Subject: bench vacuum pump for chemistry labs

We supply university and industrial chemistry labs. We need an oil-free two-head diaphragm vacuum pump for rotary evaporators, desiccators and gel dryers, about 2,000 a year.

It should move at least 30 l/min of free air and pull down to 3 mbar absolute or lower. The gas carries acid and solvent vapours. Some labs pipe the exhaust into a shared line that can back up to 0.8 bar gauge. Inlet and exhaust both take hose of 10 mm bore. Supply is 230 V, 50 Hz through an earthed CEE 7/7 plug. The pump runs up to eight hours at a stretch, in rooms at 5 to 40 °C.

It stands in a bench bay 430 mm long, 180 mm wide and 250 mm high, counted over everything except the hoses and the free cord. One person moves it with one hand, so it may weigh 15 kg at most, and whatever it is carried by must hold three times its weight.

Glassware gets knocked over. Liquid splashed on the case must not reach the mains parts, and the case is wiped with ethanol. A 12 mm test finger must not reach anything that moves. A technician must be able to take the heads off for rinsing and change the diaphragms with ordinary hand tools, leaving the drive in place.

We mill, turn, grind, fold, weld and assemble in house. Our regular suppliers do castings of all kinds, forgings, pressings, plastic and rubber mouldings, extrusions, sintered and printed parts, laser cutting, springs and coatings, and we buy freely from catalogues.

The designer's answer:

## What each head must sweep

The heads work in series, so the first alone sets the free flow. I take a four-pole motor at 1,400 rpm, an 86 mm working diameter, a 52 mm rigid crown and an 8 mm stroke.

- Effective area: π/12 × (86² + 86×52 + 52²) = 3,815 mm².
- Swept: 3,815 × 8 = 30.5 cm³ a turn, or 42.7 l/min. With valve losses I estimate 34 l/min. A 6 mm stroke sweeps 32 l/min, which the same losses bring to about 26: too little.
- Vacuum: 3 mbar needs 1,013/3 = 338 to 1, or 18 to 1 a stage. With an estimated 1.1 cm³ of dead space each stage gives about 28 to 1, so 1.3 mbar with perfect valves. I expect about 1.8 mbar cold.
- Rod force: full vacuum puts 1 bar across the diaphragm, 0.1 × 3,815 = 382 N. I design for 400 N, and for 1 bar gauge at the exhaust.

## Where the heads stand, and other main choices

| Choice | Option | Result |
|---|---|---|
| Heads | **One above each end of a motor with two shaft ends** | Throws 15 mm beyond the motor's faces; 163 mm wide |
| | Both beyond one end | Second throw 133 mm out: 400×133³/(3×210,000×1,018) = 1.5 mm of bend in a 12 mm shaft, so it needs an outboard bearing |
| | Opposed across the shaft | 2 × 131 = 262 mm wide; the bay is 180 |
| Head plates | **PTFE, backed by aluminium** | Stands acids and solvents; creeps, so it needs springs |
| | Polypropylene | Swells in aromatic and chlorinated solvents |
| | Stainless steel | Hydrochloric vapour pits it |
| Case | **Aluminium extrusion** | One section gives deck, motor rails and screw ports |
| | Folded 2 mm sheet | Under three turns of an M4 thread to hold the heads |
| | The same section in steel | About 4.4 kg more, near 18 kg in all |

## From shaft to diaphragm

Keyed eccentrics with a 4 mm throw stand 180° apart. A 25 mm bearing bore leaves 12.5 − 4 − 6 = 2.5 mm of steel on the thin side of the eccentric; a 20 mm bore would leave none. So the bearing is a sealed 6005. Half-disc counterweights give about 940 g·mm each against the moving mass.

The rod is screwed rigidly to the diaphragm's carrier, and the rubber web guides its top, which rocks asin(4/84.65) = 2.7° each way. The web has a convolution 2 mm high. It holds about 0.6 mm of spare length; near the bottom, with the rod's rock, the crown's edge lies up to 4.4 mm below the rim across a 17 mm web, which needs √(17² + 4.4²) − 17 = 0.56 mm. By this sum the PTFE film just rolls without being stretched; a flexing test must confirm it, or the convolution must be higher. Shims in 0.05 mm steps set 0.15 mm between crown and roof at the top of the stroke.

## Keeping a PTFE head tight

Each head is a stack: aluminium adapter, diaphragm, PTFE intermediate plate, two valves, PTFE head plate and aluminium top plate. Twelve M4 screws clamp the rim and squeeze the diaphragm's bead by 0.9 of 4.5 mm, or 20%.

The valves' thick rims also seal the joint between the PTFE plates. Three centre screws hold that joint through disc springs, 3 × 210 = 630 N against an estimated need of 450 N, and follow the PTFE as it creeps. They run in steel inserts. The intermediate plate's spigot has 0.6 mm of play in the adapter, enough for about 55 K of PTFE growth.

Each flap covers a 5 mm seat and lifts 2.5 mm into a pocket. Rings of holes round the flap carry the gas on when it is blown flat.

## Air in, fingers and spills out

A fan on each shaft end moves air through one grille, along the motor and out of the other. The slots are 7.2 mm wide at the face. Behind each grille a shelf roofs the mains bay. It presses a foam strip against the housing's floor from 3 to 2.2 mm, and its top lies level with the lowest slot, so liquid runs out there. The motor is IP44, the switch has a splash cap, and the base has two drains.

## A handle in the gap between the heads

The heads leave 162 − 116 = 46 mm between them. A 26 mm wide handle sinks there between two guides, level with the heads' top plates. It pulls up 34 mm, until four ribs stop under the guides' roofs. Its bar and legs are 7 mm thick, and its upper inside corners have a radius of 6 mm: with 4.5 and 2 mm I estimate that the corners would reach their lasting stress of 60 MPa at 149 N, only 1.1 times the pump's weight.

## Materials and processes at 2,000 a year

| Piece | Material | Process, and what it asks |
|---|---|---|
| Housing, base | Aluminium 6063-T6 | Extrude, saw, mill, powder coat; open screw ports |
| End covers | PC-ABS V0 | Injection mould; 1° draft, louvres without steps |
| Handle, guides, fans | PA6-GF30 | Injection mould; no undercuts; fans moulded round steel bushes; a wide gate and long holding pressure for the handle's 7 mm |
| Rods | Aluminium A380 | Die cast, then bore and tap; draft of 2° or more |
| Eccentrics, bushes, carriers | Steel 11SMnPb30 | Turn; broach the keyed bores |
| Keepers, counterweights, fan washers | Steel S235 | Laser cut; one thickness each |
| Adapters | Aluminium 6061-T6 | Turn, drill, anodise |
| Top plates | Aluminium 6061-T6 | Laser cut, countersink, anodise |
| Intermediate and head plates | PTFE | Turn and mill from rod; long threads |
| Diaphragms | CR rubber, fabric ply, etched PTFE film | Compression mould onto the carrier |
| Valves | FKM family, FFKM grade, 75 Shore A | Compression mould |
| Nozzles | PVDF | Injection mould |
| Link tube | FEP | Extruded stock, cut |
| Cover seals | Foam | Strip, cut |

Bought: motor, bearings, keys, circlips, dowels, screws, washers, inserts, springs, shims, PVDF elbow unions, feet, switch and cap, and the electrics with cord and plug.

## Order of assembly

1. Slide the motor in, dowel it and screw it to the rails.
2. Fit each rod with its bearing and eccentric, then keeper, counterweight and fan.
3. Screw on the adapters; screw in the diaphragms over their shims.
4. Fit handle and guides.
5. Build both heads, join them by the link tube, lower them together and tighten the rims crosswise.
6. Stick on the cover seals. Wire the open base with the cord cover on it, and put it on from below.
7. Fit the switch and its cover. Test earthing, flow and vacuum.

## Check against the brief

- **30 l/min:** to be tested; 34 estimated.
- **3 mbar:** to be tested; about 1.8 estimated cold.
- **0.8 bar gauge at the exhaust:** to be tested, for tightness and for the motor, starting included. The end vacuum rises with the exhaust's pressure, to about 1.8 × 1.81/1.01 = 3.2 mbar: a miss, so the dead space must shrink, unless the buyer needs 3 mbar only against free air. That question is open. The gas may take about 80 W at 1 bar, a mean of 210 N over 16 mm a turn; the motor draws 245 W.
- **Vapours:** to be tested. The gas meets only PTFE, PVDF, FEP and FFKM. PVDF is the weakest, in ketones above all.
- **10 mm hose:** met; barbs of 11.5 mm stretch it 15%.
- **230 V, earthed plug:** met; base and housing are both earthed.
- **Eight hours at 5 to 40 °C:** to be tested, with the winding's temperature.
- **430 × 180 × 250 mm:** met with the handle down; 386 over splash cap and cord guard, 163 over nozzles and elbows, 224 over the centre screws. Only in the hand does the handle stand higher, at 160 + 59 + 34.4 = 253 mm when pulled right up, so the pump is slid out of the bay before it is lifted.
- **15 kg:** met, 13.4 kg.
- **Three times the weight on the handle:** met by calculation. At 3 × 131 = 393 N the grip is stressed to 196.5 × 40 / 196 = 40 MPa as a free beam. Even if the upper inside corners took all of that moment, their curve would raise it 1.32 times, to 54 MPa with the pull in the legs, under the lasting stress of 60 MPa. The 2 mm corners at the feet see 196.5 × 10.5 / 196 × 1.8 = 19 MPa, and each guide screw holds about 115 N.
- **12 mm finger:** met, 7.2 mm slots.
- **Splashes:** to be tested at both grilles, the switch, the fuse holder and the joint of base and housing.
- **Ethanol:** to be tested on the powder coat and the black covers.
- **Service:** met for taking the heads off. Twelve screws free each head, and the two lift off together on the link tube; two notches let fingers lift the diaphragm's rim. It unscrews by hand, but changing it isn't yet shown to work: a run must prove that a hand-tight stud holds against 400 N and still comes undone, or the carrier needs a grip for a tool. To keep the 0.15 mm, a technician must shim a new diaphragm until its crown stands 2.0 mm above the adapter's top at the top of the stroke; that too must be tried.

Two more weak spots stay open. PTFE creep is followed only at the centre screws. Their springs travel about 0.6 mm, but keep up the needed 450 N for only about 0.6 × (1 − 450/630) = 0.17 mm, after which these screws must be retightened; the rim screws have no springs and must be retightened. Either the rim screws get springs too and the centre screws get springs with more travel, or the buyer agrees to retightening at an interval found by test; I have no answer yet. The splash cap adds to the switch's force, about 4.2 N together by estimate, and must be checked on a sample.

design.py (build123d, millimetres) builds the pieces and their assembly, and ends with product, the parts list, where each made piece names the folder of its shop programs. Its other words: bodies: what moves as one, the first standing still; joins: how the copies of a body hold; joints: a tree, each at 0 in the pose drawn; holds_by: the pair that keeps a setting, or hand, or load; stops: copies that meet at the end of a range; loops: pins that close a linkage; followers: pushed along until they touch; springs: their two ends; cables: drawn only; order: each copy with the way it comes from, and how far; show: about six seconds of the product at work; flexes: a piece that bends as the hinge; pushed: stays until it is moved on; bends: pressed aside as the other moves; limbs: a latch, tab or flap that bends as part of its piece; yearly: how many are made in a year; spec: the ratings, loads, sizes and flows of such a product; turn: leaves its place by turning. Part 1 of 2:

FILE: design.py
"""The shaft runs along y; the switch end is at -y, the nozzles at +x."""
import math
from functools import cache

from build123d import *


# Case
WIDTH, LENGTH, CORNER = 118, 294, 3
BASE_Z, SEAM_Z, DECK_Z = 8, 40, 160  # underside, joint of base and housing, top of the housing
AXIS_Z = 93  # motor shaft, and middle of the grilles
DECK_T, SIDE_T, FLOOR_T, BASE_T = 8, 4, 3, 5.5  # walls
RAIL_X, RAIL_W, RAIL_Z = 38, 12, 47  # the motor stands on two rails
OPENING_D = 90  # under each head
PORT_D, PORT_BOSS, PORT_GAP = 3.3, 9, 1.7  # screw ports for ST4.2
TOP_PORT, MID_PORT, LOW_PORT = (49, 152), (27, 34), (27, 14)
DRAINS = [(0, -65), (0, 65)]  # in the base
FEET = [(x, y) for x in (-46, 46) for y in (-112, 112)]
M4_CLEAR, M4_CORE, M5_CLEAR = 4.5, 3.3, 5.5

# End covers
WALL, DRAFT = 2.5, 1
INSIDE_R, SHUT_OFF = 1.3, 3  # inside corners of mouldings, and the lean of edges at which the mould's halves shut
COVER_D, BOW_R, COVER_ROOM = 19, 151, 15
SLOTS, SLOT_PITCH, SLOT_W, SLOT_DEEP = 11, 9.6, 7.2, 4
PLATE_BACK = SLOT_DEEP + WALL  # the louvres run on behind the plate without a step
THROAT = SLOT_W - 2 * PLATE_BACK * math.tan(math.radians(DRAFT))  # of a slot, where the mould parts
GRILLE_TOP = AXIS_Z + ((SLOTS - 1) * SLOT_PITCH + THROAT) / 2 + WALL
WINDOW_D, BAR_X, BAR_W = 102, 25, 3
SINK_D, COVER_HOLE, BOSS_D, BOSS_CORE = 9, 5, 12, 6.5
SHELF_Z, SHELF_T, SEAL_T, SEAL_GAP = 40.3, 2.2, 3, 2.2  # a shelf, sealed to the housing's floor, roofs the mains bay and drains through the lowest slot
COVER_SCREWS = [(s * x, z, seat) for (x, z), seat in ((TOP_PORT, 6), (MID_PORT, 12), (LOW_PORT, 12)) for s in (-1, 1)]
PANEL_Z, PANEL_T, PANEL_H = 24, 2, 26
PANEL_FACE = COVER_ROOM + PANEL_T
SWITCH_PANEL_W, SWITCH_CUT = 30, (22, 19.4)
CORD_PANEL_W, GLAND_X, GLAND_HOLE, FUSE_X, FUSE_HOLE = 43, -9, 16.2, 13, 12.7
FUSE_FLAT, GLAND_NUT, GLAND_NUT_H = 5.65, 22, 5  # a flat keeps the fuse holder from turning, and ribs the gland's nut

# Handle and its guides
HANDLE_W, HANDLE_SPAN, HANDLE_H, HANDLE_T, HANDLE_LIFT = 26, 108, 59, 7, 34  # the handle pulls up between its guides
GRIP_R, FOOT_R, TOE_T = 6, 2, 4.5  # the handle's inside corners, above and at its feet, and the toes that carry its lugs
GUIDE_W, GUIDE_H, GUIDE_END, GUIDE_PLAY, SLIM_DRAFT = 102.5, 56, 49, 0.3, 0.6
GUIDE_FACE, GUIDE_ROOF = HANDLE_W / 2 + GUIDE_PLAY, GUIDE_H - WALL
LUG_X, LUG_W, LUG_L, LUG_H = 40, 3.7, 4.5, GUIDE_ROOF - HANDLE_LIFT  # four tall ribs run in slots and stop under the guides' roofs
WELL_X, WELL_Y, WELL_D, WELL_FLOOR = 28, 20.5, 8.6, 3

# Heads
HEAD_Y, HEAD_D, EDGE = 81, 116, 0.3
ADAPTER_H, MID_H, PLATE_H, TOP_H = 21, 12, 21, 5
MID_Z = DECK_Z + ADAPTER_H
PLATE_Z = MID_Z + MID_H
TOP_Z = PLATE_Z + PLATE_H
RIM_SCREWS = PolarLocations(51.5, 12, rotate=False).locations
RIM_HEAD_D, RIM_SINK_D, RIM_SCREW_L, RIM_THREAD = 8.4, 9.4, 50, 13.5  # countersink ISO 15065
ROW_PITCH, ROW_ANGLE = 16, 10
INSERT_D, INSERT_PITCH, INSERT_L, INSERT_THREAD, INSERT_HOLE = 10, 1, 6, 6.5, 8  # the centre screws run in steel inserts
DISCS, DISC_H = 4, 0.45  # in series, 0.6 when free: 210 N on each centre screw, 0.6 of travel for creep and 0.2 for heat
ROW_SCREWS = [Location(Vector(k * ROW_PITCH, 0).rotate(Axis.Z, ROW_ANGLE)) for k in (-1, 0, 1)]
ADAPTER_SCREWS = PolarLocations(52.5, 4, start_angle=45, rotate=False).locations
ADAPTER_SINK_D, ADAPTER_SINK, ADAPTER_SPIGOT = 8, 8, 2
NOTCHES, NOTCH_D, NOTCH_H = PolarLocations(47, 2, start_angle=15, rotate=False).locations, 18, 4  # to take the diaphragm's rim by, which lies 2 below the adapter's top
PIN_AT, PIN_D, PIN_L, PIN_PRESS = (-32, 0), 3, 12, 0.1
CHAMBER_D, CROWN_D, BLEND_R, FIT = 86, 52, 3, 0.1
SEAT_D, SPIGOT_D, SPIGOT_H = 95, 94.4, 2  # the play takes 55 K of the PTFE's growth
THROW, TOP_CLEARANCE = 4, 0.15  # 30.5 cm3 swept and 1.1 dead in each head: 43 l/min swept at 1400 rpm, and 28 to 1 a stage
ROOF_H = THROW + TOP_CLEARANCE
VALVE_Y, VALVE_D, VALVE_BORE, VALVE_T = 16, 16, 12, 2.8
FLAP_D, FLAP_T, FLAP_NECK, FLAP_SET = 8, 0.8, 3, 0.1  # the flap is set back by its share of the rim's squeeze, so that it lies flat on its seat
RECESS_D, RECESS_H, SEAT_BORE = 16.5, 2.3, 5  # the valve's rim is squeezed 18%, with 150 N
PLUG_D, PLUG_H = RECESS_D - 2 * FIT, 4  # two plugs of the head plate hold the valves close over the roof
VALVE_Z = PLATE_Z - PLUG_H - RECESS_H
GAS_H, GAS_D, SPOT_X, SPOT_D = 10.5, 7, 52, 19
POCKET_D, POCKET_H = 11, 1  # behind each flap
FLAP_LIFT = RECESS_H - FLAP_T + POCKET_H
INLET_EXIT_D, OUTLET_EXIT_D = 2.5, 4  # the gas leaves each pocket by a ring of holes round the flap, which is blown flat on the land between them
INLET_EXITS = [Pos(0, -VALVE_Y) * at for at in PolarLocations((VALVE_BORE - INLET_EXIT_D) / 2, 6, rotate=False)]
OUTLET_EXITS = [Pos(0, VALVE_Y) * at for at in PolarLocations((VALVE_BORE - OUTLET_EXIT_D) / 2, 4, start_angle=45, rotate=False)]
GAS_DEEP = SPOT_X + VALVE_BORE / 2  # the cross drilling passes all four exits
G18_D, G18_PITCH, G18_CORE = 9.73, 0.907, 8.8  # ports G1/8; nozzles and elbows go in with PTFE tape
NOZZLE_THREAD, G18_DEEP = 20, 21.5
ELBOW_THREAD, ELBOW_GAP = 8, 2  # taper thread ISO 7 R1/8: it seals on its flanks wherever the elbow points, and the shoulder stays clear
NOZZLE_L, NOZZLE_HEX, NOZZLE_BORE, STEM_D, BARB_D, BARB_L = 29, 17, 6, 10, 11.5, 6  # for hose of 10 bore
LINK_D, LINK_WALL, ELBOW_OUT, ELBOW_LEG, UNION_D, UNION_THREAD = 12, 1, 20, 15, 20, 14
SOCKET_L, LINK_IN = 9, 4  # with the nuts off, the tube slides into one socket and out of the other, and 10 degrees of that elbow swing it clear
LINK_L = 2 * (HEAD_Y - VALVE_Y - ELBOW_LEG - UNION_THREAD + LINK_IN)

# Diaphragm and drive
DIAPHRAGM_D, FILM_T, WEB_T, PAD_T, WRAP_T = 94, 0.25, 2.2, 3, 2
BEAD_T, BEAD_SQUEEZE, BEAD_W, LIP_D = 4.5, 0.9, 2.4, 88  # the bead hooks behind a lip of the adapter
CROWN_DROP = 0.2  # the rod's rock lifts the crown's edge 0.18 near dead centre; the dome keeps the top clearance all over it
ROLL_H = 2  # the convolution is as long as the roof's arc: it unrolls onto the roof at the top, and the stroke doesn't stretch the film
CARRIER_D, CARRIER_T, CARRIER_H, NECK_D, WRAP_D, STUD_D, STUD_L = 44, 3, 10, 14, 34, 8, 13
SHIM_T = 1
RELIEF_D, RELIEF_W, STUD_CORE = 6.2, 2.65, 6.8
FILM_Z = MID_Z - SPIGOT_H - FILM_T
LIP_SEAT, BEAD_SEAT = SPIGOT_H + FILM_T + WEB_T, SPIGOT_H + FILM_T + BEAD_T - BEAD_SQUEEZE
PIVOT_L = FILM_Z - WEB_T / 2 - AXIS_Z  # from the rod's eye to the web that guides it
ROD_L = FILM_Z - PAD_T - CARRIER_H - SHIM_T - AXIS_Z
ROCK = math.degrees(math.asin(THROW / PIVOT_L))
BEARING_BORE, BEARING_MID, BEARING_D, BEARING_W = 25, 32, 47, 12  # 6005, sealed, C3 play
ROD_W, EYE_D, EYE_BORE, EYE_LIP_D, SHANK_W, ROD_WEB, ROD_BOSS_L, ROD_DRAFT = 16, 57, 46.975, 42, 15, 4, 22, 2  # bore N7; the ring goes in with retaining compound, which holds it when warm
EYE_COLLAR, EYE_LEAD, CIRCLIP_T, GROOVE_D, GROOVE_W = 4, 1, 1.75, 49.5, 1.85  # DIN 472
SHAFT_D, KEY_W, KEY_L, KEYWAY_TO = 12, 4, 28, 7.8  # DIN 6885
SHAFT_LEAD, SHAFT_THREAD, WASHER_D, WASHER_T = 0.5, 14, 19, 3  # the washer spans the bush's bore under the screw's 6 kN
FLANGE_D, FLANGE_T, JOURNAL_D, KEEPER_T = 30, 5, 25.015, 3  # journal m5
WEIGHT_R, WEIGHT_HUB_D, WEIGHT_T, CUT_PLAY = 36, 25, 4, 0.2
FAN_D, FAN_CUP_D, FAN_H, FAN_HUB_D, FAN_HUB_L, BLADES, BLADE_W, BLADE_EDGE, BLADE_LAND = 92, 40, 17, 25, 10, 6, 18, 2, 1
BUSH_D, BUSH_WAIST_D, BUSH_WAIST_W = 20, 18.5, 2
SHOULDER_Y = HEAD_Y - BEARING_W / 2 - FLANGE_T
KEEPER_Y = HEAD_Y + BEARING_W / 2
FAN_Y = KEEPER_Y + KEEPER_T + WEIGHT_T
SHAFT_END = FAN_Y + FAN_HUB_L - 1
KEY_Y = SHOULDER_Y + 2 + KEY_L / 2
MOTOR_D, MOTOR_L, MOTOR_FOOT_Y, MOTOR_FOOT_L = 96, 132, 53, 26
MOTOR_SCREWS = [(x, y) for x in (-RAIL_X, RAIL_X) for y in (-MOTOR_FOOT_Y, MOTOR_FOOT_Y)]
DOWELS, DOWEL_D, DOWEL_L, DOWEL_IN, DOWEL_PRESS = [(RAIL_X, -42), (-RAIL_X, 42)], 4, 16, 5, 0.03  # they centre the motor under the heads
DOWEL_PLAY, DOWEL_SLOT = 0.04, 5  # the motor has a hole for one, and for the other a slot that points at the hole

# Electrics
TRAY_Z = BASE_Z + BASE_T
GROMMET_AT, GROMMET_HOLE, LEAD_D = (13, -72), 12, 6  # beyond the motor's end, in reach through the head's opening; it seals on the motor's cable
LEAD_SLANT, LEAD_R = 45, 20  # the motor is ordered with its cable's bush slanting down, and the cable curves on into the grommet
CAPACITOR_Y, CAPACITOR_EAR = 20, 31
STRIP_Y, STRIP_PITCH = 90, 8
CLIP_Y, CLIP_D, CLIP_T, CLIP_EAR = 125, 7, 1.2, 11.5
CLIP_SCREW = (GLAND_X + CLIP_EAR, CLIP_Y)
STRIP_SCREWS = [(GLAND_X + s * STRIP_PITCH / 2, STRIP_Y) for s in (-1, 1)]
BASE_EARTH, HOUSING_EARTH = (-44, 25), (-RAIL_X, 5)
BASE_THREADS = [*FEET, BASE_EARTH, CLIP_SCREW, (0, CAPACITOR_Y - CAPACITOR_EAR)]
CORD_D, CAP_FLANGE = 7.2, 0.5
CAP_H, CAP_ROOF = 8, 1.5  # the splash cap's roof lies close on the rocker's raised end

# Inside the bought switch: for each pole a sprung plunger in the rocker rides over the fulcrum of a contact blade and tips it
TILT, ROCKER_Z, BARRIER_Z, FULCRUM_Z, SWITCH_FLOOR = 10, 1, -2.4, -9.5, -11.3  # rocker and blades tilt to either side; the rocker stops on the barrier between the poles
POLE_Y, POLE_W, CONTACT_X, TAB_T, TAB_W = 5.5, 8, 7, 0.8, 4.8
SLEEVE_D, SLEEVE_L, SLEEVE_BORE = 4, 8.5, 2.6
PLUNGER_D, PLUNGER_L = 2.5, 5.2
COIL_D, COIL_WIRE, COIL_TURNS, COIL_FREE = 2.4, 0.3, 8, 7.5
CONTACT_T, CONTACT_H, CONTACT_ARM, HOOK_X, HOOK_L = 0.5, 4.2, 5.5, 4.7, 5
TROUGH_W = 6  # the sleeve meets the blade's flanks, and forces a stuck contact open
PLUNGER_TIP = ((ROCKER_Z - FULCRUM_Z) * math.cos(math.radians(TILT)) - CONTACT_T - PLUNGER_D / 2) / math.cos(math.radians(2 * TILT)) + PLUNGER_D / 2  # from the rocker's pivot
COIL_L = PLUNGER_TIP - PLUNGER_L

UP = (Align.CENTER, Align.CENTER, Align.MIN)
DOWN = (Align.CENTER, Align.CENTER, Align.MAX)


def lean(height, angle=DRAFT):
    return height * math.tan(math.radians(angle))


def turned(*profile):
    """A solid of revolution about z, from its (radius, z) corners."""
    with BuildPart() as body:
        with BuildSketch(Plane.XZ):
            Polygon(*profile, align=None)
        revolve(axis=Axis.Z)
    return body.part


def ring(bore, outside, height):
    return turned((bore / 2, 0), (outside / 2, 0), (outside / 2, height), (bore / 2, height))


def screw_ports(place, opens):
    """A pair of screw ports of an extrusion, open toward the angle `opens`."""
    with BuildSketch() as ports:
        with Locations(place):
            Circle(PORT_D / 2)
            Rectangle(PORT_BOSS * 0.6, PORT_GAP, rotation=opens, align=(Align.MIN, Align.CENTER))
        mirror(about=Plane.YZ)
    return ports.sketch


def housing_section():
    floor, ceiling = SEAM_Z + FLOOR_T, DECK_Z - DECK_T
    with BuildSketch() as section:
        with Locations((0, SEAM_Z)):
            Rectangle(WIDTH, DECK_Z - SEAM_Z, align=(Align.CENTER, Align.MIN))
        fillet(section.vertices().group_by(Axis.Y)[-1], CORNER)
        chamfer(section.vertices().group_by(Axis.Y)[0], 0.6)
        with Locations((0, (floor + ceiling) / 2)):
            RectangleRounded(WIDTH - 2 * SIDE_T, ceiling - floor, 1, mode=Mode.SUBTRACT)
        for s in (-1, 1):
            with Locations((s * RAIL_X, SEAM_Z)):
                Rectangle(RAIL_W, RAIL_Z - SEAM_Z, align=(Align.CENTER, Align.MIN))
            with Locations((s * TOP_PORT[0], TOP_PORT[1])):
                Circle(PORT_BOSS / 2)
            with Locations((s * MID_PORT[0], MID_PORT[1])):
                Circle(PORT_BOSS / 2)
                Rectangle(SIDE_T, SEAM_Z - MID_PORT[1], align=(Align.CENTER, Align.MIN))
            with Locations((s * (WIDTH / 2 - SIDE_T - 2), SEAM_Z)):  # lip that locates the base, with 0.5 of play
                Rectangle(3, 3, align=(Align.CENTER, Align.MAX))
        add(screw_ports(TOP_PORT, -90), mode=Mode.SUBTRACT)
        add(screw_ports(MID_PORT, -90), mode=Mode.SUBTRACT)
    return section.sketch


def deck_threads():
    return [(p.position.X, p.position.Y + y) for y in (-HEAD_Y, HEAD_Y) for p in ADAPTER_SCREWS] + [(x, y) for x in (-WELL_X, WELL_X) for y in (-WELL_Y, WELL_Y)]


def make_housing():
    with BuildPart() as housing:
        with BuildSketch(Plane.XZ):
            add(housing_section())
        extrude(amount=LENGTH / 2, both=True)
        with Locations(Plane.XY.offset(DECK_Z)):
            with GridLocations(1, 2 * HEAD_Y, 1, 2):
                Hole(OPENING_D / 2, DECK_T + PORT_BOSS / 2)
            with Locations(*deck_threads()):
                Hole(2, DECK_T)
        with Locations(Plane.XY.offset(RAIL_Z)):
            with Locations(*MOTOR_SCREWS):
                Hole(M5_CLEAR / 2, RAIL_Z - SEAM_Z)
            with Locations(*DOWELS):
                Hole((DOWEL_D - DOWEL_PRESS) / 2, RAIL_Z - SEAM_Z)
            with Locations(HOUSING_EARTH):
                Hole(2, RAIL_Z - SEAM_Z)
            with Locations(GROMMET_AT):
                Hole(GROMMET_HOLE / 2, RAIL_Z - SEAM_Z)
    return housing.part


def base_section():
    with BuildSketch() as section:
        with Locations((0, BASE_Z)):
            Rectangle(WIDTH, SEAM_Z - BASE_Z, align=(Align.CENTER, Align.MIN))
        chamfer(section.vertices().group_by(Axis.Y)[-1], 0.6)
        fillet(section.vertices().group_by(Axis.Y)[0], 1)
        with Locations((0, TRAY_Z)):
            RectangleRounded(WIDTH - 2 * SIDE_T, SEAM_Z, 1, align=(Align.CENTER, Align.MIN), mode=Mode.SUBTRACT)
        with Locations((0, LOW_PORT[1])), GridLocations(2 * LOW_PORT[0], 1, 2, 1):
            Circle(PORT_BOSS / 2)
        add(screw_ports(LOW_PORT, 90), mode=Mode.SUBTRACT)
    return section.sketch


def make_base():
    with BuildPart() as base:
        with BuildSketch(Plane.XZ):
            add(base_section())
        extrude(amount=LENGTH / 2, both=True)
        with Locations(Plane.XY.offset(TRAY_Z)):
            with Locations(*BASE_THREADS):
                Hole(2, BASE_T)
            with Locations(*STRIP_SCREWS):
                Hole(1.25, BASE_T)
            with Locations(*DRAINS):
                Hole(M4_CLEAR / 2, BASE_T)
    return base.part


# A cover lies with its back on z = 0; its y is the pump's height.
def bow(back):
    """All that lies more than `back` behind the cover's bowed face."""
    with BuildPart() as drum:
        with Locations((0, AXIS_Z, COVER_D - BOW_R)):
            Cylinder(BOW_R - back, 2 * DECK_Z, rotation=(90, 0, 0))
    return drum.part


def hollow(low, high, back):
    """The room between two heights, up to `back` behind the bowed face."""
    with BuildPart() as room:
        with BuildSketch():
            with Locations((0, (low + high) / 2)):
                RectangleRounded(WIDTH - 2 * WALL, high - low, 2)
        extrude(amount=COVER_ROOM, taper=DRAFT)
        add(bow(back), mode=Mode.INTERSECT)
    return room.part


def bay(low, high):
    """The room behind a plain band of the cover, with rounded corners."""
    with BuildPart() as room:
        add(hollow(low, high, WALL))
        fillet(room.edges().filter_by(Axis.Y).group_by(Axis.Z)[-1], 15)
        roof = room.faces().filter_by(lambda f: f.normal_at().Z > 0.5)
        fillet([e for e in roof.edges() if sum(e in f.edges() for f in roof) == 1], INSIDE_R)
    return room.part


def hoops(count, width, z):
    """Bars above z that follow the bow at the louvres' pitch, `width` wide at the back of the plate and widening outward."""
    inner, outer = width / 2 - lean(COVER_D), width / 2 + lean(COVER_D)
    with BuildPart() as bars:
        with BuildSketch(Plane.XY.offset(COVER_D - BOW_R)):
            with Locations((BOW_R - PLATE_BACK, AXIS_Z)), GridLocations(1, SLOT_PITCH, 1, count):
                Polygon((-COVER_D, inner), (-COVER_D, -inner), (COVER_D, -outer), (COVER_D, outer), align=None)
        revolve(axis=Axis((0, 0, COVER_D - BOW_R), (0, 1, 0)))
        split(bisect_by=Plane.XY.offset(z))
    return bars.part


def posts(seats, d, taper):
    """A round post on the axis of each cover screw, d across at z; `seats` gives z and length from the screw's seat."""
    with BuildPart() as part:
        add([Solid.make_cone(d / 2, d / 2 + lean(length, taper), length, Plane((x, y, z))) for x, y, seat in COVER_SCREWS for z, length in [seats(seat)]])
    return part.part


@cache
def cover_room():
    """The hollow behind a cover, round its ribs, shelf and bosses."""
    low, high = BASE_Z + WALL, DECK_Z - WALL
    with BuildPart() as room:
        add(hollow(low, high, WALL))
        split(bisect_by=Plane.XY.offset(SEAL_GAP), keep=Keep.BOTTOM)
        add([bay(low, SHELF_Z - SHELF_T / 2), hollow(SHELF_Z + SHELF_T / 2, high, PLATE_BACK), bay(GRILLE_TOP, high)])
        add(hoops(SLOTS - 1, SLOT_PITCH - THROAT, SEAL_GAP), mode=Mode.SUBTRACT)
        add(posts(lambda seat: (0, COVER_D), BOSS_D, DRAFT), mode=Mode.SUBTRACT)
        add(posts(lambda seat: (0, seat - WALL), BOSS_CORE, -DRAFT))
    return room.part


@cache
def cover():
    with BuildPart() as window:
        with Locations((0, AXIS_Z)):
            Cone(WINDOW_D / 2, WINDOW_D / 2 + lean(COVER_D), COVER_D, align=UP)
        with BuildSketch(Plane.XZ):
            with GridLocations(2 * BAR_X, 1, 2, 1):
                Trapezoid(BAR_W + 2 * lean(COVER_D), COVER_D, 90 - DRAFT, align=(Align.CENTER, Align.MIN))
        extrude(amount=-DECK_Z, mode=Mode.SUBTRACT)
    with BuildPart() as uncut:
        add(bow(SLOT_DEEP))
        add(window.part, mode=Mode.SUBTRACT)
    with BuildPart() as slots:
        add(hoops(SLOTS, THROAT, 0.2))
        add(uncut.part, mode=Mode.SUBTRACT)
    with BuildPart() as shell:
        with BuildSketch():
            with Locations((0, (BASE_Z + DECK_Z) / 2)):
                RectangleRounded(WIDTH, DECK_Z - BASE_Z, CORNER)
        extrude(amount=COVER_D + 1, taper=DRAFT)
        add(bow(0), mode=Mode.INTERSECT)
        fillet(shell.faces().sort_by(Axis.Z)[-1].edges(), 1.5)
        add(posts(lambda seat: (seat, COVER_D), SINK_D, DRAFT), mode=Mode.SUBTRACT)
        with Locations(*COVER_SCREWS):
            Hole(COVER_HOLE / 2, WALL)
        add(slots.part, mode=Mode.SUBTRACT)
        add(cover_room(), mode=Mode.SUBTRACT)
    return shell.part


def panelled_cover(width):
    """A cover with a flat seat for what is mounted in it."""
    with BuildPart() as part:
        add(cover())
        with BuildSketch(Plane.XY.offset(PANEL_FACE)):
            with Locations((0, PANEL_Z)):
                RectangleRounded(width, PANEL_H, 4)
        extrude(amount=WALL, mode=Mode.SUBTRACT)
    return part.part


def make_switch_cover():
    with BuildPart() as part:
        add(panelled_cover(SWITCH_PANEL_W))
        with Locations((0, PANEL_Z, PANEL_FACE)):
            Box(*SWITCH_CUT, PANEL_FACE, align=DOWN, mode=Mode.SUBTRACT)
    return part.part


def fuse_section(d, flat):
    with BuildSketch() as section:
        Circle(d / 2)
        split(bisect_by=Plane.YZ.offset(flat), keep=Keep.BOTTOM)
    return section.sketch


def make_cord_cover():
    with BuildPart() as part:
        add(panelled_cover(CORD_PANEL_W))
        with Locations((-GLAND_X, PANEL_Z, PANEL_FACE)):
            Hole(GLAND_HOLE / 2, 2 * WALL)
        with BuildSketch(Plane.XY.offset(PANEL_FACE)):
            with Locations((-FUSE_X, PANEL_Z)):
                add(fuse_section(FUSE_HOLE, FUSE_FLAT + FIT))
        extrude(amount=2 * WALL, both=True, mode=Mode.SUBTRACT)
        with BuildSketch(Plane.XY.offset(COVER_ROOM)):
            with Locations((-GLAND_X, (BASE_Z + 2 + SHELF_Z) / 2)), GridLocations(8, 1, 2, 1):
                Rectangle(1.5, SHELF_Z - BASE_Z - 2)
            with Locations((-GLAND_X, PANEL_Z)):
                Rectangle(GLAND_NUT, GLAND_NUT + 3 * FIT, mode=Mode.SUBTRACT)
        extrude(amount=-GLAND_NUT_H, taper=DRAFT)
    return part.part


def make_cover_seal():  # closed-cell strip, stuck on the end of the housing's floor
    with BuildPart() as seal:
        Box(WIDTH - 2 * WALL, FLOOR_T, SEAL_T)
    return seal.part


def guide_end():
    return Plane((0, GUIDE_END, 0), z_dir=(0, 1, lean(1, SHUT_OFF)))


def slot_mouth():
    """A bevel on both edges of a lug's slot, which widens downward and leads the lug in."""
    with BuildPart() as mouth:
        for z in (0, GUIDE_ROOF):
            w = LUG_W / 2 + 2 * GUIDE_PLAY + lean(GUIDE_ROOF - z, SHUT_OFF)
            with BuildSketch(Plane((0, GUIDE_FACE + lean(z, SLIM_DRAFT), z))):
                Polygon((-w, -w), (w, -w), (w, 0), (0, w / 2), (-w, 0), align=None)
        loft(ruled=True)
    return mouth.part


def guide_room():
    """The hollow under a guide, round its two screw wells, with the slots for the handle's lugs."""
    with BuildPart() as room:
        with BuildSketch():
            with Locations((0, GUIDE_FACE + WALL)):
                RectangleRounded(GUIDE_W - 2 * WALL, GUIDE_END, 1, align=(Align.CENTER, Align.MIN))
        extrude(amount=GUIDE_ROOF, taper=SLIM_DRAFT)
        split(bisect_by=guide_end(), keep=Keep.BOTTOM)
        with Locations((0, WELL_Y)), GridLocations(2 * WELL_X, 1, 2, 1):
            Cone(WELL_D / 2 + 2, WELL_D / 2 + 2 + lean(GUIDE_H, SLIM_DRAFT), GUIDE_H, align=UP, mode=Mode.SUBTRACT)
        with BuildSketch():
            with Locations((0, GUIDE_FACE + WALL - 1)), GridLocations(2 * LUG_X, 1, 2, 1):
                Rectangle(LUG_W + GUIDE_PLAY + 2 * lean(GUIDE_H, SLIM_DRAFT), 2 * WALL)
        extrude(amount=GUIDE_ROOF, taper=SLIM_DRAFT)
        with GridLocations(2 * LUG_X, 1, 2, 1):
            add(slot_mouth())
    return room.part


def make_handle_guide():
    hug = HEAD_D / 2 + 0.3
    with BuildPart() as guide:
        with BuildSketch():
            with Locations((0, GUIDE_FACE)):
                RectangleRounded(GUIDE_W, GUIDE_END, 1, align=(Align.CENTER, Align.MIN))
        extrude(amount=GUIDE_H, taper=SLIM_DRAFT)
        split(bisect_by=guide_end(), keep=Keep.BOTTOM)
        fillet(guide.faces().sort_by(Axis.Y)[-1].edges().filter_by(lambda e: abs(e.center().X) > 1), 1)
        with BuildSketch(Plane.XZ):
            RectangleRounded(GUIDE_W - 2 * lean(GUIDE_H, SLIM_DRAFT) + 1.2, 2 * GUIDE_H, CORNER + 1)
        extrude(amount=-HEAD_Y, mode=Mode.INTERSECT)
        with Locations((0, HEAD_Y)):
            Cone(hug, hug + lean(GUIDE_H, SLIM_DRAFT), GUIDE_H, align=UP, mode=Mode.SUBTRACT)
        add(guide_room(), mode=Mode.SUBTRACT)
        with Locations((0, WELL_Y, WELL_FLOOR)), GridLocations(2 * WELL_X, 1, 2, 1):
            Cone(WELL_D / 2, WELL_D / 2 + lean(GUIDE_H, SLIM_DRAFT), GUIDE_H, align=UP, mode=Mode.SUBTRACT)
            Hole(M4_CLEAR / 2, WELL_FLOOR)
    return guide.part


def make_handle():
    edge, toe = Plane.XZ.offset(-HANDLE_W / 2), LUG_X - TOE_T / 2
    with BuildPart() as handle:
        with BuildSketch(edge) as outline:
            RectangleRounded(HANDLE_SPAN, HANDLE_H, CORNER, align=(Align.CENTER, Align.MIN))
            with Locations((0, HANDLE_H / 2)):
                Rectangle(HANDLE_SPAN - 2 * HANDLE_T, HANDLE_H - 2 * HANDLE_T, mode=Mode.SUBTRACT)
            Rectangle(2 * toe, 3 * HANDLE_T, mode=Mode.SUBTRACT)
            with Locations((0, LUG_H / 2)), GridLocations(2 * LUG_X, 1, 2, 1):
                Rectangle(TOE_T, LUG_H)
            fillet(outline.vertices().filter_by(lambda v: abs(v.Y - HANDLE_H + HANDLE_T) < 0.01), GRIP_R)
            fillet(outline.vertices().filter_by(lambda v: abs(v.Y - HANDLE_T) < 0.01 and abs(v.X) > LUG_X), FOOT_R)
        extrude(amount=HANDLE_W, taper=SLIM_DRAFT)
        for s in (-1, 1):
            with BuildSketch(Plane.XZ.offset(s * HANDLE_W / 2)):
                with Locations((0, LUG_H / 2)), GridLocations(2 * LUG_X, 1, 2, 1):
                    RectangleRounded(LUG_W, LUG_H - 0.8, 0.6)
            extrude(amount=s * LUG_L, taper=SLIM_DRAFT)
    return handle.part


def make_adapter():
    r, bore, lip, spigot = HEAD_D / 2, CHAMBER_D / 2, ADAPTER_H - LIP_SEAT, (OPENING_D - FIT) / 2
    with BuildPart() as adapter:
        add(turned((bore, -ADAPTER_SPIGOT), (spigot - EDGE, -ADAPTER_SPIGOT), (spigot, EDGE - ADAPTER_SPIGOT), (spigot, 0), (r - EDGE, 0), (r, EDGE), (r, ADAPTER_H - EDGE), (r - EDGE, ADAPTER_H),
                   (SEAT_D / 2 + EDGE, ADAPTER_H), (SEAT_D / 2, ADAPTER_H - EDGE), (SEAT_D / 2, lip), (bore + EDGE, lip), (bore, lip - EDGE)))
        with Locations((0, 0, ADAPTER_H - BEAD_SEAT)):
            add(ring(LIP_D, SEAT_D, BEAD_SEAT), mode=Mode.SUBTRACT)
        with Locations((0, 0, ADAPTER_H)):
            with Locations(*RIM_SCREWS):
                Hole(2, RIM_THREAD)
                Hole(M4_CORE / 2, RIM_THREAD + 2)
            with Locations(*ADAPTER_SCREWS):
                CounterBoreHole(M4_CLEAR / 2, ADAPTER_SINK_D / 2, ADAPTER_SINK)
            with Locations(*NOTCHES):
                Hole(NOTCH_D / 2, NOTCH_H)
    return adapter.part


def roof_line():
    """The chamber's roof, from the axis out: flat over the crown, an arc, and a blend into the land that clamps the diaphragm."""
    crown, bore = (CROWN_D / 2, ROOF_H - SPIGOT_H), (CHAMBER_D / 2, -SPIGOT_H)
    with BuildLine() as line:
        Line((0, ROOF_H - SPIGOT_H), crown)
        TangentArc(crown, bore, tangent=(1, 0))
        Line(bore, (SPIGOT_D / 2 - EDGE, -SPIGOT_H))
        fillet(line.vertices().sort_by(Axis.X)[2], BLEND_R)
    return line.line


def make_intermediate_plate():
    r, spigot = HEAD_D / 2, SPIGOT_D / 2
    with BuildPart() as plate:
        with BuildSketch(Plane.XZ):
            with BuildLine():
                add(roof_line())
                Polyline((spigot - EDGE, -SPIGOT_H), (spigot, EDGE - SPIGOT_H), (spigot, 0), (r - EDGE, 0), (r, EDGE), (r, MID_H - EDGE), (r - EDGE, MID_H), (0, MID_H), (0, ROOF_H - SPIGOT_H))
            make_face()
        revolve(axis=Axis.Z)
        with Locations((0, 0, MID_H)):
            with Locations(*RIM_SCREWS):
                Hole(M4_CLEAR / 2)
            with Locations(*ROW_SCREWS):
                Hole(INSERT_D / 2, INSERT_THREAD)
                Hole((INSERT_D - INSERT_PITCH) / 2, INSERT_HOLE)
            with Locations((0, -VALVE_Y), (0, VALVE_Y)):
                Hole(RECESS_D / 2, PLUG_H + RECESS_H)
            with Locations((0, -VALVE_Y)):
                Hole(POCKET_D / 2, PLUG_H + RECESS_H + POCKET_H)
            with Locations(*INLET_EXITS):
                Hole(INLET_EXIT_D / 2)
            with Locations((0, VALVE_Y)):
                Hole(SEAT_BORE / 2)
            with Locations(PIN_AT):
                Hole((PIN_D - PIN_PRESS) / 2, PIN_L / 2)
    return plate.part


def head_plate(inlet):
    """`inlet` is the side, +1 or -1 along x, at which the gas enters; it leaves at the other."""
    with BuildPart() as plate:
        Cylinder(HEAD_D / 2, PLATE_H, align=UP)
        chamfer(plate.edges().filter_by(GeomType.CIRCLE), EDGE)
        with Locations((0, -VALVE_Y), (0, VALVE_Y)):
            Cylinder(PLUG_D / 2, PLUG_H, align=DOWN)
        with Locations(*RIM_SCREWS, *ROW_SCREWS):
            Hole(M4_CLEAR / 2)
        with Locations((0, -VALVE_Y)):  # the inlet flap opens downward
            Hole(SEAT_BORE / 2, GAS_H)
        with Locations((0, VALVE_Y, -PLUG_H)):  # the outlet flap opens upward
            Hole(POCKET_D / 2, POCKET_H)
        with Locations(*OUTLET_EXITS):
            Hole(OUTLET_EXIT_D / 2, GAS_H + 1)
        with Locations(PIN_AT):
            Hole(PIN_D / 2 + FIT, PIN_L / 2 + 1)
        for side, y in ((inlet, -VALVE_Y), (-inlet, VALVE_Y)):
            with Locations(Plane((side * SPOT_X, y, GAS_H), z_dir=(side, 0, 0))):
                Cylinder(SPOT_D / 2, HEAD_D / 2 - SPOT_X, align=UP, mode=Mode.SUBTRACT)
                Hole(G18_D / 2, G18_DEEP)
                Hole(G18_CORE / 2, G18_DEEP + 2)
                Hole(GAS_D / 2, GAS_DEEP)
    return plate.part


def make_inlet_head_plate():
    return head_plate(1)


def make_outlet_head_plate():
    return head_plate(-1)


def make_top_plate():
    with BuildPart() as plate:
        Cylinder(HEAD_D / 2, TOP_H, align=UP)
        chamfer(plate.edges().sort_by(Axis.Z)[-1], 2 * EDGE)
        with Locations((0, 0, TOP_H)):
            with Locations(*RIM_SCREWS):
                CounterSinkHole(M4_CLEAR / 2, RIM_SINK_D / 2, counter_sink_angle=90)
            with Locations(*ROW_SCREWS):
                Hole(M4_CLEAR / 2)
    return plate.part


def make_valve_plate():
    """A thin flap, whose sealing face lies on z = 0, in a thick rim that seals the joint of the plates."""
    with BuildPart() as valve:
        with BuildSketch() as outline:
            Circle(FLAP_D / 2)
            Rectangle(VALVE_BORE / 2 + 1, FLAP_NECK, align=(Align.MAX, Align.CENTER))
            fillet(outline.vertices().filter_by(lambda v: -FLAP_D / 2 < v.X < 0), 1)
        extrude(amount=FLAP_T)
        with Locations((0, 0, -FLAP_SET)):
            add(ring(VALVE_BORE, VALVE_D, VALVE_T))
    return valve.part


def nozzle_pins():
    """The bore, narrowest under the collar, where its two core pins meet."""
    return [turned((0, 0), (NOZZLE_BORE / 2, 0), (NOZZLE_BORE / 2 + lean(abs(end), SLIM_DRAFT), end), (0, end)) for end in (-NOZZLE_THREAD, NOZZLE_L)]


def collar_hollow():  # leaves a narrow land round the thread, which seals in the PTFE
    return turned((5.8, 0), (SPOT_D / 2, 0), (SPOT_D / 2, 0.8), (7.3, 0.8), (7.1, 9), (6, 9))


def make_nozzle():
    collar, cone, stem, barb = 8, 13, STEM_D / 2, BARB_D / 2
    with BuildPart() as nozzle:
        with BuildSketch():
            RegularPolygon(NOZZLE_HEX / 2, 6, major_radius=False, rotation=30)
        extrude(amount=cone)
        add(turned((0, 0), (SPOT_D / 2 - 0.2, 0), (SPOT_D / 2 - 0.2, collar), (stem, cone), (0, cone)), mode=Mode.INTERSECT)
        add(turned((0, -NOZZLE_THREAD), (G18_D / 2 - 0.6, -NOZZLE_THREAD), (G18_D / 2, 0.6 - NOZZLE_THREAD), (G18_D / 2, 1), (stem, 1), (stem, NOZZLE_L - 2 * BARB_L), (barb, NOZZLE_L - 2 * BARB_L + 0.5),
                   (stem, NOZZLE_L - BARB_L), (barb, NOZZLE_L - BARB_L + 0.5), (stem - 0.3, NOZZLE_L), (0, NOZZLE_L)))
        add([*nozzle_pins(), collar_hollow()], mode=Mode.SUBTRACT)
    return nozzle.part


def make_link_tube():
    return ring(LINK_D - 2 * LINK_WALL, LINK_D, LINK_L)


def carrier_profile():
    stud, neck, under = STUD_D / 2, NECK_D / 2, CARRIER_H - CARRIER_T
    return (stud - 1, -STUD_L), (stud, 1 - STUD_L), (stud, 0), (neck, 0), (neck, under - 4), (neck + 4, under), (CARRIER_D / 2, under)


def make_diaphragm_carrier():
    with BuildPart() as carrier:
        add(turned((0, -STUD_L), *carrier_profile(), (CARRIER_D / 2, CARRIER_H), (0, CARRIER_H)))
        with Locations((0, 0, -RELIEF_W)):
            add(ring(RELIEF_D, NECK_D, RELIEF_W), mode=Mode.SUBTRACT)
    return carrier.part


def skin(z):
    """The diaphragm's face, from the axis out: domed crown, convolution, flat rim."""
    crown, bore = (CROWN_D / 2, z - CROWN_DROP), (CHAMBER_D / 2, z)
    with BuildLine() as line:
        TangentArc((0, z), crown, tangent=(1, 0))
        ThreePointArc(crown, ((CROWN_D + CHAMBER_D) / 4, z + ROLL_H), bore)
        Line(bore, (DIAPHRAGM_D / 2, z))
        fillet(line.vertices().sort_by(Axis.X)[1:3], BLEND_R)
    return line.line


def make_diaphragm():
    """As moulded, at mid-stroke: a bead to clamp, a web that rolls, and a thick crown round the carrier."""
    r, low = DIAPHRAGM_D / 2, -PAD_T - CARRIER_T - WRAP_T
    crown, bore = (CROWN_D / 2, -CROWN_DROP - WEB_T), (CHAMBER_D / 2, -WEB_T)
    with BuildPart() as diaphragm:
        with BuildSketch(Plane.XZ) as section:
            with BuildLine():  # a ply of fabric in the rubber, close under the film, carries the pressure; it isn't drawn
                add(skin(0))
                Polyline((r, 0), (r, -BEAD_T), (r - BEAD_W, -BEAD_T), (r - BEAD_W - EDGE, -WEB_T), bore)
                ThreePointArc(bore, ((CROWN_D + CHAMBER_D) / 4, ROLL_H - WEB_T), crown)
                Polyline(crown, (CARRIER_D / 2 + WRAP_T, low), (WRAP_D / 2, low), (WRAP_D / 2 - 0.5, low + WRAP_T), (0, low + WRAP_T), (0, 0))
            make_face()
            fillet(section.vertices().sort_by_distance(crown)[0], BLEND_R)
        revolve(axis=Axis.Z)
        with Locations((0, 0, -PAD_T - CARRIER_H)):
            add(make_diaphragm_carrier(), mode=Mode.SUBTRACT)
    return diaphragm.part


def make_diaphragm_film():
    with BuildPart() as film:
        with BuildSketch(Plane.XZ):
            with BuildLine():
                for z, r in ((0, 0), (FILM_T, DIAPHRAGM_D / 2)):
                    add(skin(z))
                    Line((r, 0), (r, FILM_T))
            make_face()
        revolve(axis=Axis.Z)
    return film.part


def rod_body(top):
    """The rod as cast, up to `top`, without its holes: the eye's axis is y."""
    with BuildPart() as body:
        with BuildSketch(Plane.XZ) as outline:
            Circle(EYE_D / 2)
            Rectangle(SHANK_W, top + 1, align=(Align.CENTER, Align.MIN))
            fillet(outline.vertices().filter_by(lambda v: 1 < v.Y < top), 10)
        extrude(amount=ROD_W / 2, both=True, taper=ROD_DRAFT)
        for s in (-1, 1):
            with BuildSketch(Plane.XZ.offset(s * ROD_WEB / 2)):
                with Locations((0, EYE_D / 2)):
                    RectangleRounded(SHANK_W - 8, ROD_L - ROD_BOSS_L - EYE_D / 2, 2, align=(Align.CENTER, Align.MIN))
            extrude(amount=s * ROD_W / 2, taper=-2 * ROD_DRAFT, mode=Mode.SUBTRACT)
        fillet(body.edges().filter_by(lambda e: abs(abs(e.center().Y) - ROD_WEB / 2) < 0.01), 1)
        with BuildSketch(Plane.XZ.offset(ROD_W / 2)):
            Circle(EYE_D / 2 - 0.5)
        extrude(amount=EYE_COLLAR, taper=ROD_DRAFT)
        split(bisect_by=Plane.XY.offset(top), keep=Keep.BOTTOM)
    return body.part


def make_connecting_rod():
    with BuildPart() as rod:
        add(rod_body(ROD_L))
        with Locations(Plane.XZ.offset(ROD_W / 2 + EYE_COLLAR)):
            CounterBoreHole(EYE_LIP_D / 2, EYE_BORE / 2, (ROD_W + BEARING_W) / 2 + EYE_COLLAR)
            Cone(EYE_BORE / 2, EYE_BORE / 2 + lean(EYE_LEAD, 30), EYE_LEAD, align=DOWN, mode=Mode.SUBTRACT)
        with Locations(Plane.XZ.offset(BEARING_W / 2)):
            Cylinder(GROOVE_D / 2, GROOVE_W, align=UP, mode=Mode.SUBTRACT)
        with Locations((0, 0, ROD_L)):
            Hole(STUD_D / 2, STUD_L + 2)
            Hole(STUD_CORE / 2, STUD_L + 4)
    return rod.part


def keyed_bore(play):
    with BuildSketch() as bore:
        Circle(SHAFT_D / 2 + play)
        Rectangle(KEYWAY_TO + play, KEY_W + 2 * play, align=(Align.MIN, Align.CENTER))
    return bore.sketch


def eccentric_profile():
    flange, journal, end = FLANGE_D / 2, JOURNAL_D / 2, FLANGE_T + BEARING_W - EDGE  # short of the bearing, which the keeper clamps
    return (0, 0), (flange - EDGE, 0), (flange, EDGE), (flange, FLANGE_T), (journal, FLANGE_T), (journal, end - 1), (journal - EDGE, end), (0, end)


def make_eccentric():
    with BuildPart() as eccentric:
        with Locations((THROW, 0)):
            add(turned(*eccentric_profile()))
        extrude(keyed_bore(0), amount=FLANGE_T + BEARING_W, mode=Mode.SUBTRACT)
        Cone(SHAFT_D / 2 + SHAFT_LEAD, 0, SHAFT_D / 2 + SHAFT_LEAD, align=UP, mode=Mode.SUBTRACT)
    return eccentric.part


def make_bearing_keeper():
    with BuildPart() as keeper:
        with BuildSketch():
            with Locations((THROW, 0)):
                Circle(FLANGE_D / 2)
            add(keyed_bore(CUT_PLAY), mode=Mode.SUBTRACT)
        extrude(amount=KEEPER_T)
    return keeper.part


def make_counterweight():
    with BuildPart() as weight:
        with BuildSketch() as outline:
            Circle(WEIGHT_R)
            split(bisect_by=Plane.YZ, keep=Keep.BOTTOM)
            Circle(WEIGHT_HUB_D / 2)
            fillet(outline.vertices().filter_by(lambda v: abs(v.Y) > 1), 3)
            add(keyed_bore(CUT_PLAY), mode=Mode.SUBTRACT)
        extrude(amount=WEIGHT_T)
    return weight.part


def round_the_fan(*section):
    """A section drawn out along each blade, from the cup to a leaning end beyond the tips."""
    with BuildPart() as arm:
        with BuildSketch(Plane.YZ.offset(FAN_CUP_D / 2 - 4)):
            Polygon(*section, align=None)
        extrude(amount=FAN_D / 2, dir=(1, 0, 0))
        split(bisect_by=Plane((FAN_D / 2 + WALL, 0, 0), z_dir=(1, 0, lean(1, SHUT_OFF))), keep=Keep.BOTTOM)
        Cylinder(FAN_CUP_D / 2 - 1, FAN_H, align=UP, mode=Mode.SUBTRACT)
    with BuildPart() as arms:
        with PolarLocations(0, BLADES, start_angle=180 / BLADES):
            add(arm.part)
    return arms.part


def blade_side(z):
    return BLADE_W / 2 - lean(z, SHUT_OFF)


def blade_section():
    """The underside, upward, and then the top side; each edge ends in a land."""
    low, high = WALL + BLADE_LAND, FAN_H - BLADE_LAND
    return ((-blade_side(WALL), WALL), (BLADE_EDGE - blade_side(WALL), WALL), (blade_side(high), high),
            (blade_side(FAN_H), FAN_H), (blade_side(FAN_H) - BLADE_EDGE, FAN_H), (-blade_side(low), low))


def under_blades():
    return round_the_fan((blade_side(0), 0), (-blade_side(0), 0), *blade_section()[:3])


def bush_body():
    r, waist, low, high = BUSH_D / 2, BUSH_WAIST_D / 2, (FAN_HUB_L - BUSH_WAIST_W) / 2, (FAN_HUB_L + BUSH_WAIST_W) / 2
    return turned((0, 0), (r, 0), (r, low), (waist, low), (waist, high), (r, high), (r, FAN_HUB_L), (0, FAN_HUB_L))


def make_fan_bush():
    """Knurled, and moulded into the fan: the shaft's screw clamps the crank through steel."""
    with BuildPart() as bush:
        add(bush_body())
        extrude(keyed_bore(0), amount=FAN_HUB_L, mode=Mode.SUBTRACT)
    return bush.part


def make_fan_washer():
    return ring(M5_CLEAR, WASHER_D, WASHER_T)


def make_fan():
    cup, hub = FAN_CUP_D / 2, FAN_HUB_D / 2
    with BuildPart() as pads:  # under each blade the cup is drafted the other way
        Cone(cup + 0.5, cup + 0.5 + lean(FAN_H), FAN_H, align=UP)
        add(under_blades(), mode=Mode.INTERSECT)
    with BuildPart() as fan:
        add(turned((0, 0), (cup, 0), (cup - lean(FAN_H), FAN_H), (cup - WALL + lean(FAN_H), FAN_H), (cup - WALL, WALL), (hub + lean(FAN_HUB_L), WALL), (hub, FAN_HUB_L), (0, FAN_HUB_L)))
        fillet(fan.edges().filter_by_position(Axis.Z, WALL, WALL), INSIDE_R)
        add(round_the_fan(*blade_section()))
        Cylinder(FAN_D / 2, FAN_H, align=UP, mode=Mode.INTERSECT)
        add(pads.part)
        add(bush_body(), mode=Mode.SUBTRACT)
    return fan.part


# Bought parts
def screw(d, length, head, height, drive):
    with BuildPart() as part:
        Cylinder(head / 2, height, align=UP)
        fillet(part.edges().sort_by(Axis.Z)[-1], height * (0.55 if drive == "cross" else 0.1))
        tip, point = (0.4 * d, 0.8 * d) if d == 4.2 else (0.12 * d, 0.12 * d)
        add(turned((0, 0), (0, -length), (d / 2 - tip, -length), (d / 2, point - length), (d / 2, 0)))
        with Locations((0, 0, height)):
            add(recess(d, drive), mode=Mode.SUBTRACT)
    return part.part


def recess(d, drive):
    with BuildPart() as part:
        with BuildSketch():
            if drive == "cross":
                Rectangle(1.1 * d, d / 4)
                Rectangle(d / 4, 1.1 * d)
            else:
                RegularPolygon((d - 1) / 2, 6, major_radius=False)
        extrude(amount=-d / 2)
    return part.part


def make_rim_screw():  # ISO 7047, raised countersunk head
    with BuildPart() as part:
        with BuildSketch(Plane.XZ):
            with BuildLine():
                Polyline((0, 1), (0, -RIM_SCREW_L), (1.5, -RIM_SCREW_L), (2, 0.5 - RIM_SCREW_L), (2, 2 - RIM_SINK_D / 2), (RIM_HEAD_D / 2, (RIM_HEAD_D - RIM_SINK_D) / 2), (RIM_HEAD_D / 2, 0))
                TangentArc((0, 1), (RIM_HEAD_D / 2, 0), tangent=(1, 0))
            make_face()
        revolve(axis=Axis.Z)
        with Locations((0, 0, 1)):
            add(recess(4, "cross"), mode=Mode.SUBTRACT)
    return part.part


def make_thread_insert():
    with BuildPart() as insert:
        Cylinder(INSERT_D / 2, INSERT_L, align=DOWN)
        Hole(2)
        Box(INSERT_D, 1.2, 1, align=DOWN, mode=Mode.SUBTRACT)
    return insert.part


def dowel(d, length):
    with BuildPart() as pin:
        Cylinder(d / 2, length, align=UP)
        chamfer(pin.edges().filter_by(GeomType.CIRCLE), d / 10)
    return pin.part


def make_disc_spring():
    return turned((4, 0), (4, 0.4), (2.1, DISC_H), (2.1, DISC_H - 0.4))


def make_motor():
    with BuildPart() as motor:
        Cylinder(MOTOR_D / 2, MOTOR_L, rotation=(90, 0, 0))
        chamfer(motor.edges().filter_by(GeomType.CIRCLE), 4)
        with Locations((0, 0, RAIL_Z - AXIS_Z)):
            with GridLocations(1, 2 * (MOTOR_FOOT_Y + 8) - MOTOR_FOOT_L, 1, 2):
                Box(2 * RAIL_X + RAIL_W, MOTOR_FOOT_L, 28, align=UP)
            with Locations(DOWELS[0]):
                Hole((DOWEL_D + DOWEL_PLAY) / 2, DOWEL_IN + 2)
            with Locations(*MOTOR_SCREWS):
                Hole(2.5, 12)
        with BuildSketch(Plane.XY.offset(RAIL_Z - AXIS_Z)):
            with Locations(DOWELS[1]):
                SlotOverall(DOWEL_SLOT, DOWEL_D + DOWEL_PLAY, rotation=math.degrees(math.atan2(*DOWELS[1][::-1])))
        extrude(amount=DOWEL_IN + 2, mode=Mode.SUBTRACT)
        with Locations(Plane.XZ):
            Hole(8.55)
    return motor.part


def make_motor_shaft():
    with BuildPart() as shaft:
        Cylinder(8.5, 2 * SHOULDER_Y, rotation=(90, 0, 0))
        Cylinder(SHAFT_D / 2 - 0.015, 2 * SHAFT_END, rotation=(90, 0, 0))
        chamfer(shaft.edges().filter_by(lambda e: abs(e.center().Y) > SHAFT_END - 1), SHAFT_LEAD)
        for s in (-1, 1):
            with BuildSketch(Plane((s * (SHAFT_D / 2 - 2.5), s * KEY_Y, 0), x_dir=(0, 1, 0), z_dir=(s, 0, 0))):
                SlotOverall(KEY_L, KEY_W)
            extrude(amount=KEY_W, mode=Mode.SUBTRACT)
            with Locations(Plane.XZ.offset(s * SHAFT_END)):
                Hole(2.5, SHAFT_THREAD)
    return shaft.part

def make_key():
    with BuildPart() as key:
        with BuildSketch(Plane.YZ):
            SlotOverall(KEY_L, KEY_W, rotation=90)
        extrude(amount=KEY_W)
    return key.part


def make_circlip():
    with BuildPart() as circlip:
        with BuildSketch():
            Circle(GROOVE_D / 2)
            with Locations((0, -0.9)):
                Circle(GROOVE_D / 2 - 3.5, mode=Mode.SUBTRACT)
            with Locations((0, -GROOVE_D / 2)):
                Rectangle(17, 2 * 7)
                Rectangle(7.3, GROOVE_D, mode=Mode.SUBTRACT)
            with Locations((-6, -20), (6, -20)):
                Circle(1.25, mode=Mode.SUBTRACT)
            Circle(GROOVE_D / 2, mode=Mode.INTERSECT)
        extrude(amount=CIRCLIP_T)
    return circlip.part


def make_elbow():
    with BuildPart() as elbow:
        with Locations(Plane.YZ.offset(-UNION_D / 2) * Pos(0, ELBOW_OUT)):
            Cylinder(UNION_D / 2, UNION_D / 2 + ELBOW_LEG, align=UP)
        fillet(elbow.faces().sort_by(Axis.X)[0].edges(), 5)
        add(turned((0, -ELBOW_THREAD), (G18_D / 2, -ELBOW_THREAD), (G18_D / 2, ELBOW_GAP), (9, ELBOW_GAP), (9, ELBOW_OUT), (0, ELBOW_OUT)))
        with Locations(Plane.YZ * Pos(0, ELBOW_OUT, ELBOW_LEG + UNION_THREAD)):
            Cylinder(8, UNION_THREAD, align=DOWN)
            Cylinder(LINK_D / 2 + FIT, SOCKET_L, align=DOWN, mode=Mode.SUBTRACT)
            Cylinder(4, ELBOW_LEG + UNION_THREAD + 3, align=DOWN, mode=Mode.SUBTRACT)
        with Locations((0, 0, ELBOW_OUT)):
            Cylinder(3, ELBOW_OUT + ELBOW_THREAD, align=DOWN, mode=Mode.SUBTRACT)
    return elbow.part


def make_union_nut():  # with its ferrule, which bites the tube
    return turned((8, 0.5), (UNION_D / 2, 0.5), (UNION_D / 2, 23), (8, 25), (LINK_D / 2 - 0.02, 25), (LINK_D / 2 - 0.02, UNION_THREAD), (8, UNION_THREAD))


def make_foot():
    return turned((2.15, 0), (10, 0), (8.8, 1 - BASE_Z), (7.8, -BASE_Z), (4.5, -BASE_Z), (4.5, -2.8), (2.15, -2.8))


POLES = [Pos(0, s * POLE_Y) for s in (-1, 1)]
BLADE_OFF, BLADE_ON = (Pos(0, 0, FULCRUM_Z) * Rot(0, s * TILT, 0) for s in (1, -1))


def pole_terminals():
    """The common tab ends in the blade's fulcrum; the switched one hooks over the blade's arm."""
    with BuildPart() as terminals:
        with Locations((0, 0, -12.5), (CONTACT_X, 0, -12.5)):
            Box(TAB_T, TAB_W, 7.5, align=DOWN)
        with BuildSketch(Plane.XZ):
            Polygon((-TAB_T / 2, SWITCH_FLOOR), (TAB_T / 2, SWITCH_FLOOR), (0, FULCRUM_Z), align=None)
        extrude(amount=POLE_W / 2, both=True)
        with Locations((0, 0, SWITCH_FLOOR)), GridLocations(1, POLE_W, 1, 2):  # prongs in the blade's notches
            Box(TAB_T, 2 * TAB_T, FULCRUM_Z - SWITCH_FLOOR + 1, align=UP)
        with Locations(BLADE_ON * Pos(HOOK_X + HOOK_L / 2, 0, CONTACT_H)):
            Box(HOOK_L, TAB_W, TAB_T, align=UP)
        with Locations(BLADE_OFF * Pos(TROUGH_W / 2 - TAB_T, 0)):  # a rib on which the open blade rests
            Box(TAB_T, TAB_W, FULCRUM_Z - SWITCH_FLOOR, align=DOWN)
    return terminals.part


def make_switch():
    with BuildPart() as switch:
        with BuildSketch():
            RectangleRounded(21, 24, 1)
        extrude(amount=2)
        Box(18.9, 21.7, 12.5, align=DOWN)
        with BuildSketch(Plane.XZ):  # snap wedges
            Polygon((-10.2, -PANEL_T - CAP_FLANGE), (-9.4, -8), (9.4, -8), (10.2, -PANEL_T - CAP_FLANGE), align=None)
        extrude(amount=5, both=True)
        with Locations((0, 0, BARRIER_Z)):
            Box(16.9, 20.3, 8, align=UP, mode=Mode.SUBTRACT)
        with Locations((0, 0, ROCKER_Z)):
            Cylinder(0.65, 21.2, rotation=(90, 0, 0), mode=Mode.SUBTRACT)
        with Locations(*POLES):
            with Locations((0, 0, SWITCH_FLOOR)):
                Box(16.9, POLE_W, -SWITCH_FLOOR, align=UP, mode=Mode.SUBTRACT)
            add(pole_terminals())
    return switch.part


def make_rocker():
    with BuildPart() as rocker:
        with BuildSketch(Plane.XZ):
            Circle(8.3)
            Polygon((0, 2.3), (-8.3, 3.8), (-8.3, -2), (8.3, -2), (8.3, 3.8), align=None, mode=Mode.INTERSECT)
        extrude(amount=10, both=True)
        Cylinder(0.6, 21.1, rotation=(90, 0, 0))
        with Locations(*POLES):
            Cylinder(SLEEVE_D / 2, SLEEVE_L, align=DOWN)
            Cylinder(SLEEVE_BORE / 2, SLEEVE_L, align=DOWN, mode=Mode.SUBTRACT)
    return rocker.part


def make_switch_plunger():
    with BuildPart() as plunger:
        Cylinder(PLUNGER_D / 2, PLUNGER_L - PLUNGER_D / 2, align=DOWN)
        with Locations((0, 0, PLUNGER_D / 2 - PLUNGER_L)):
            Sphere(PLUNGER_D / 2)
    return plunger.part
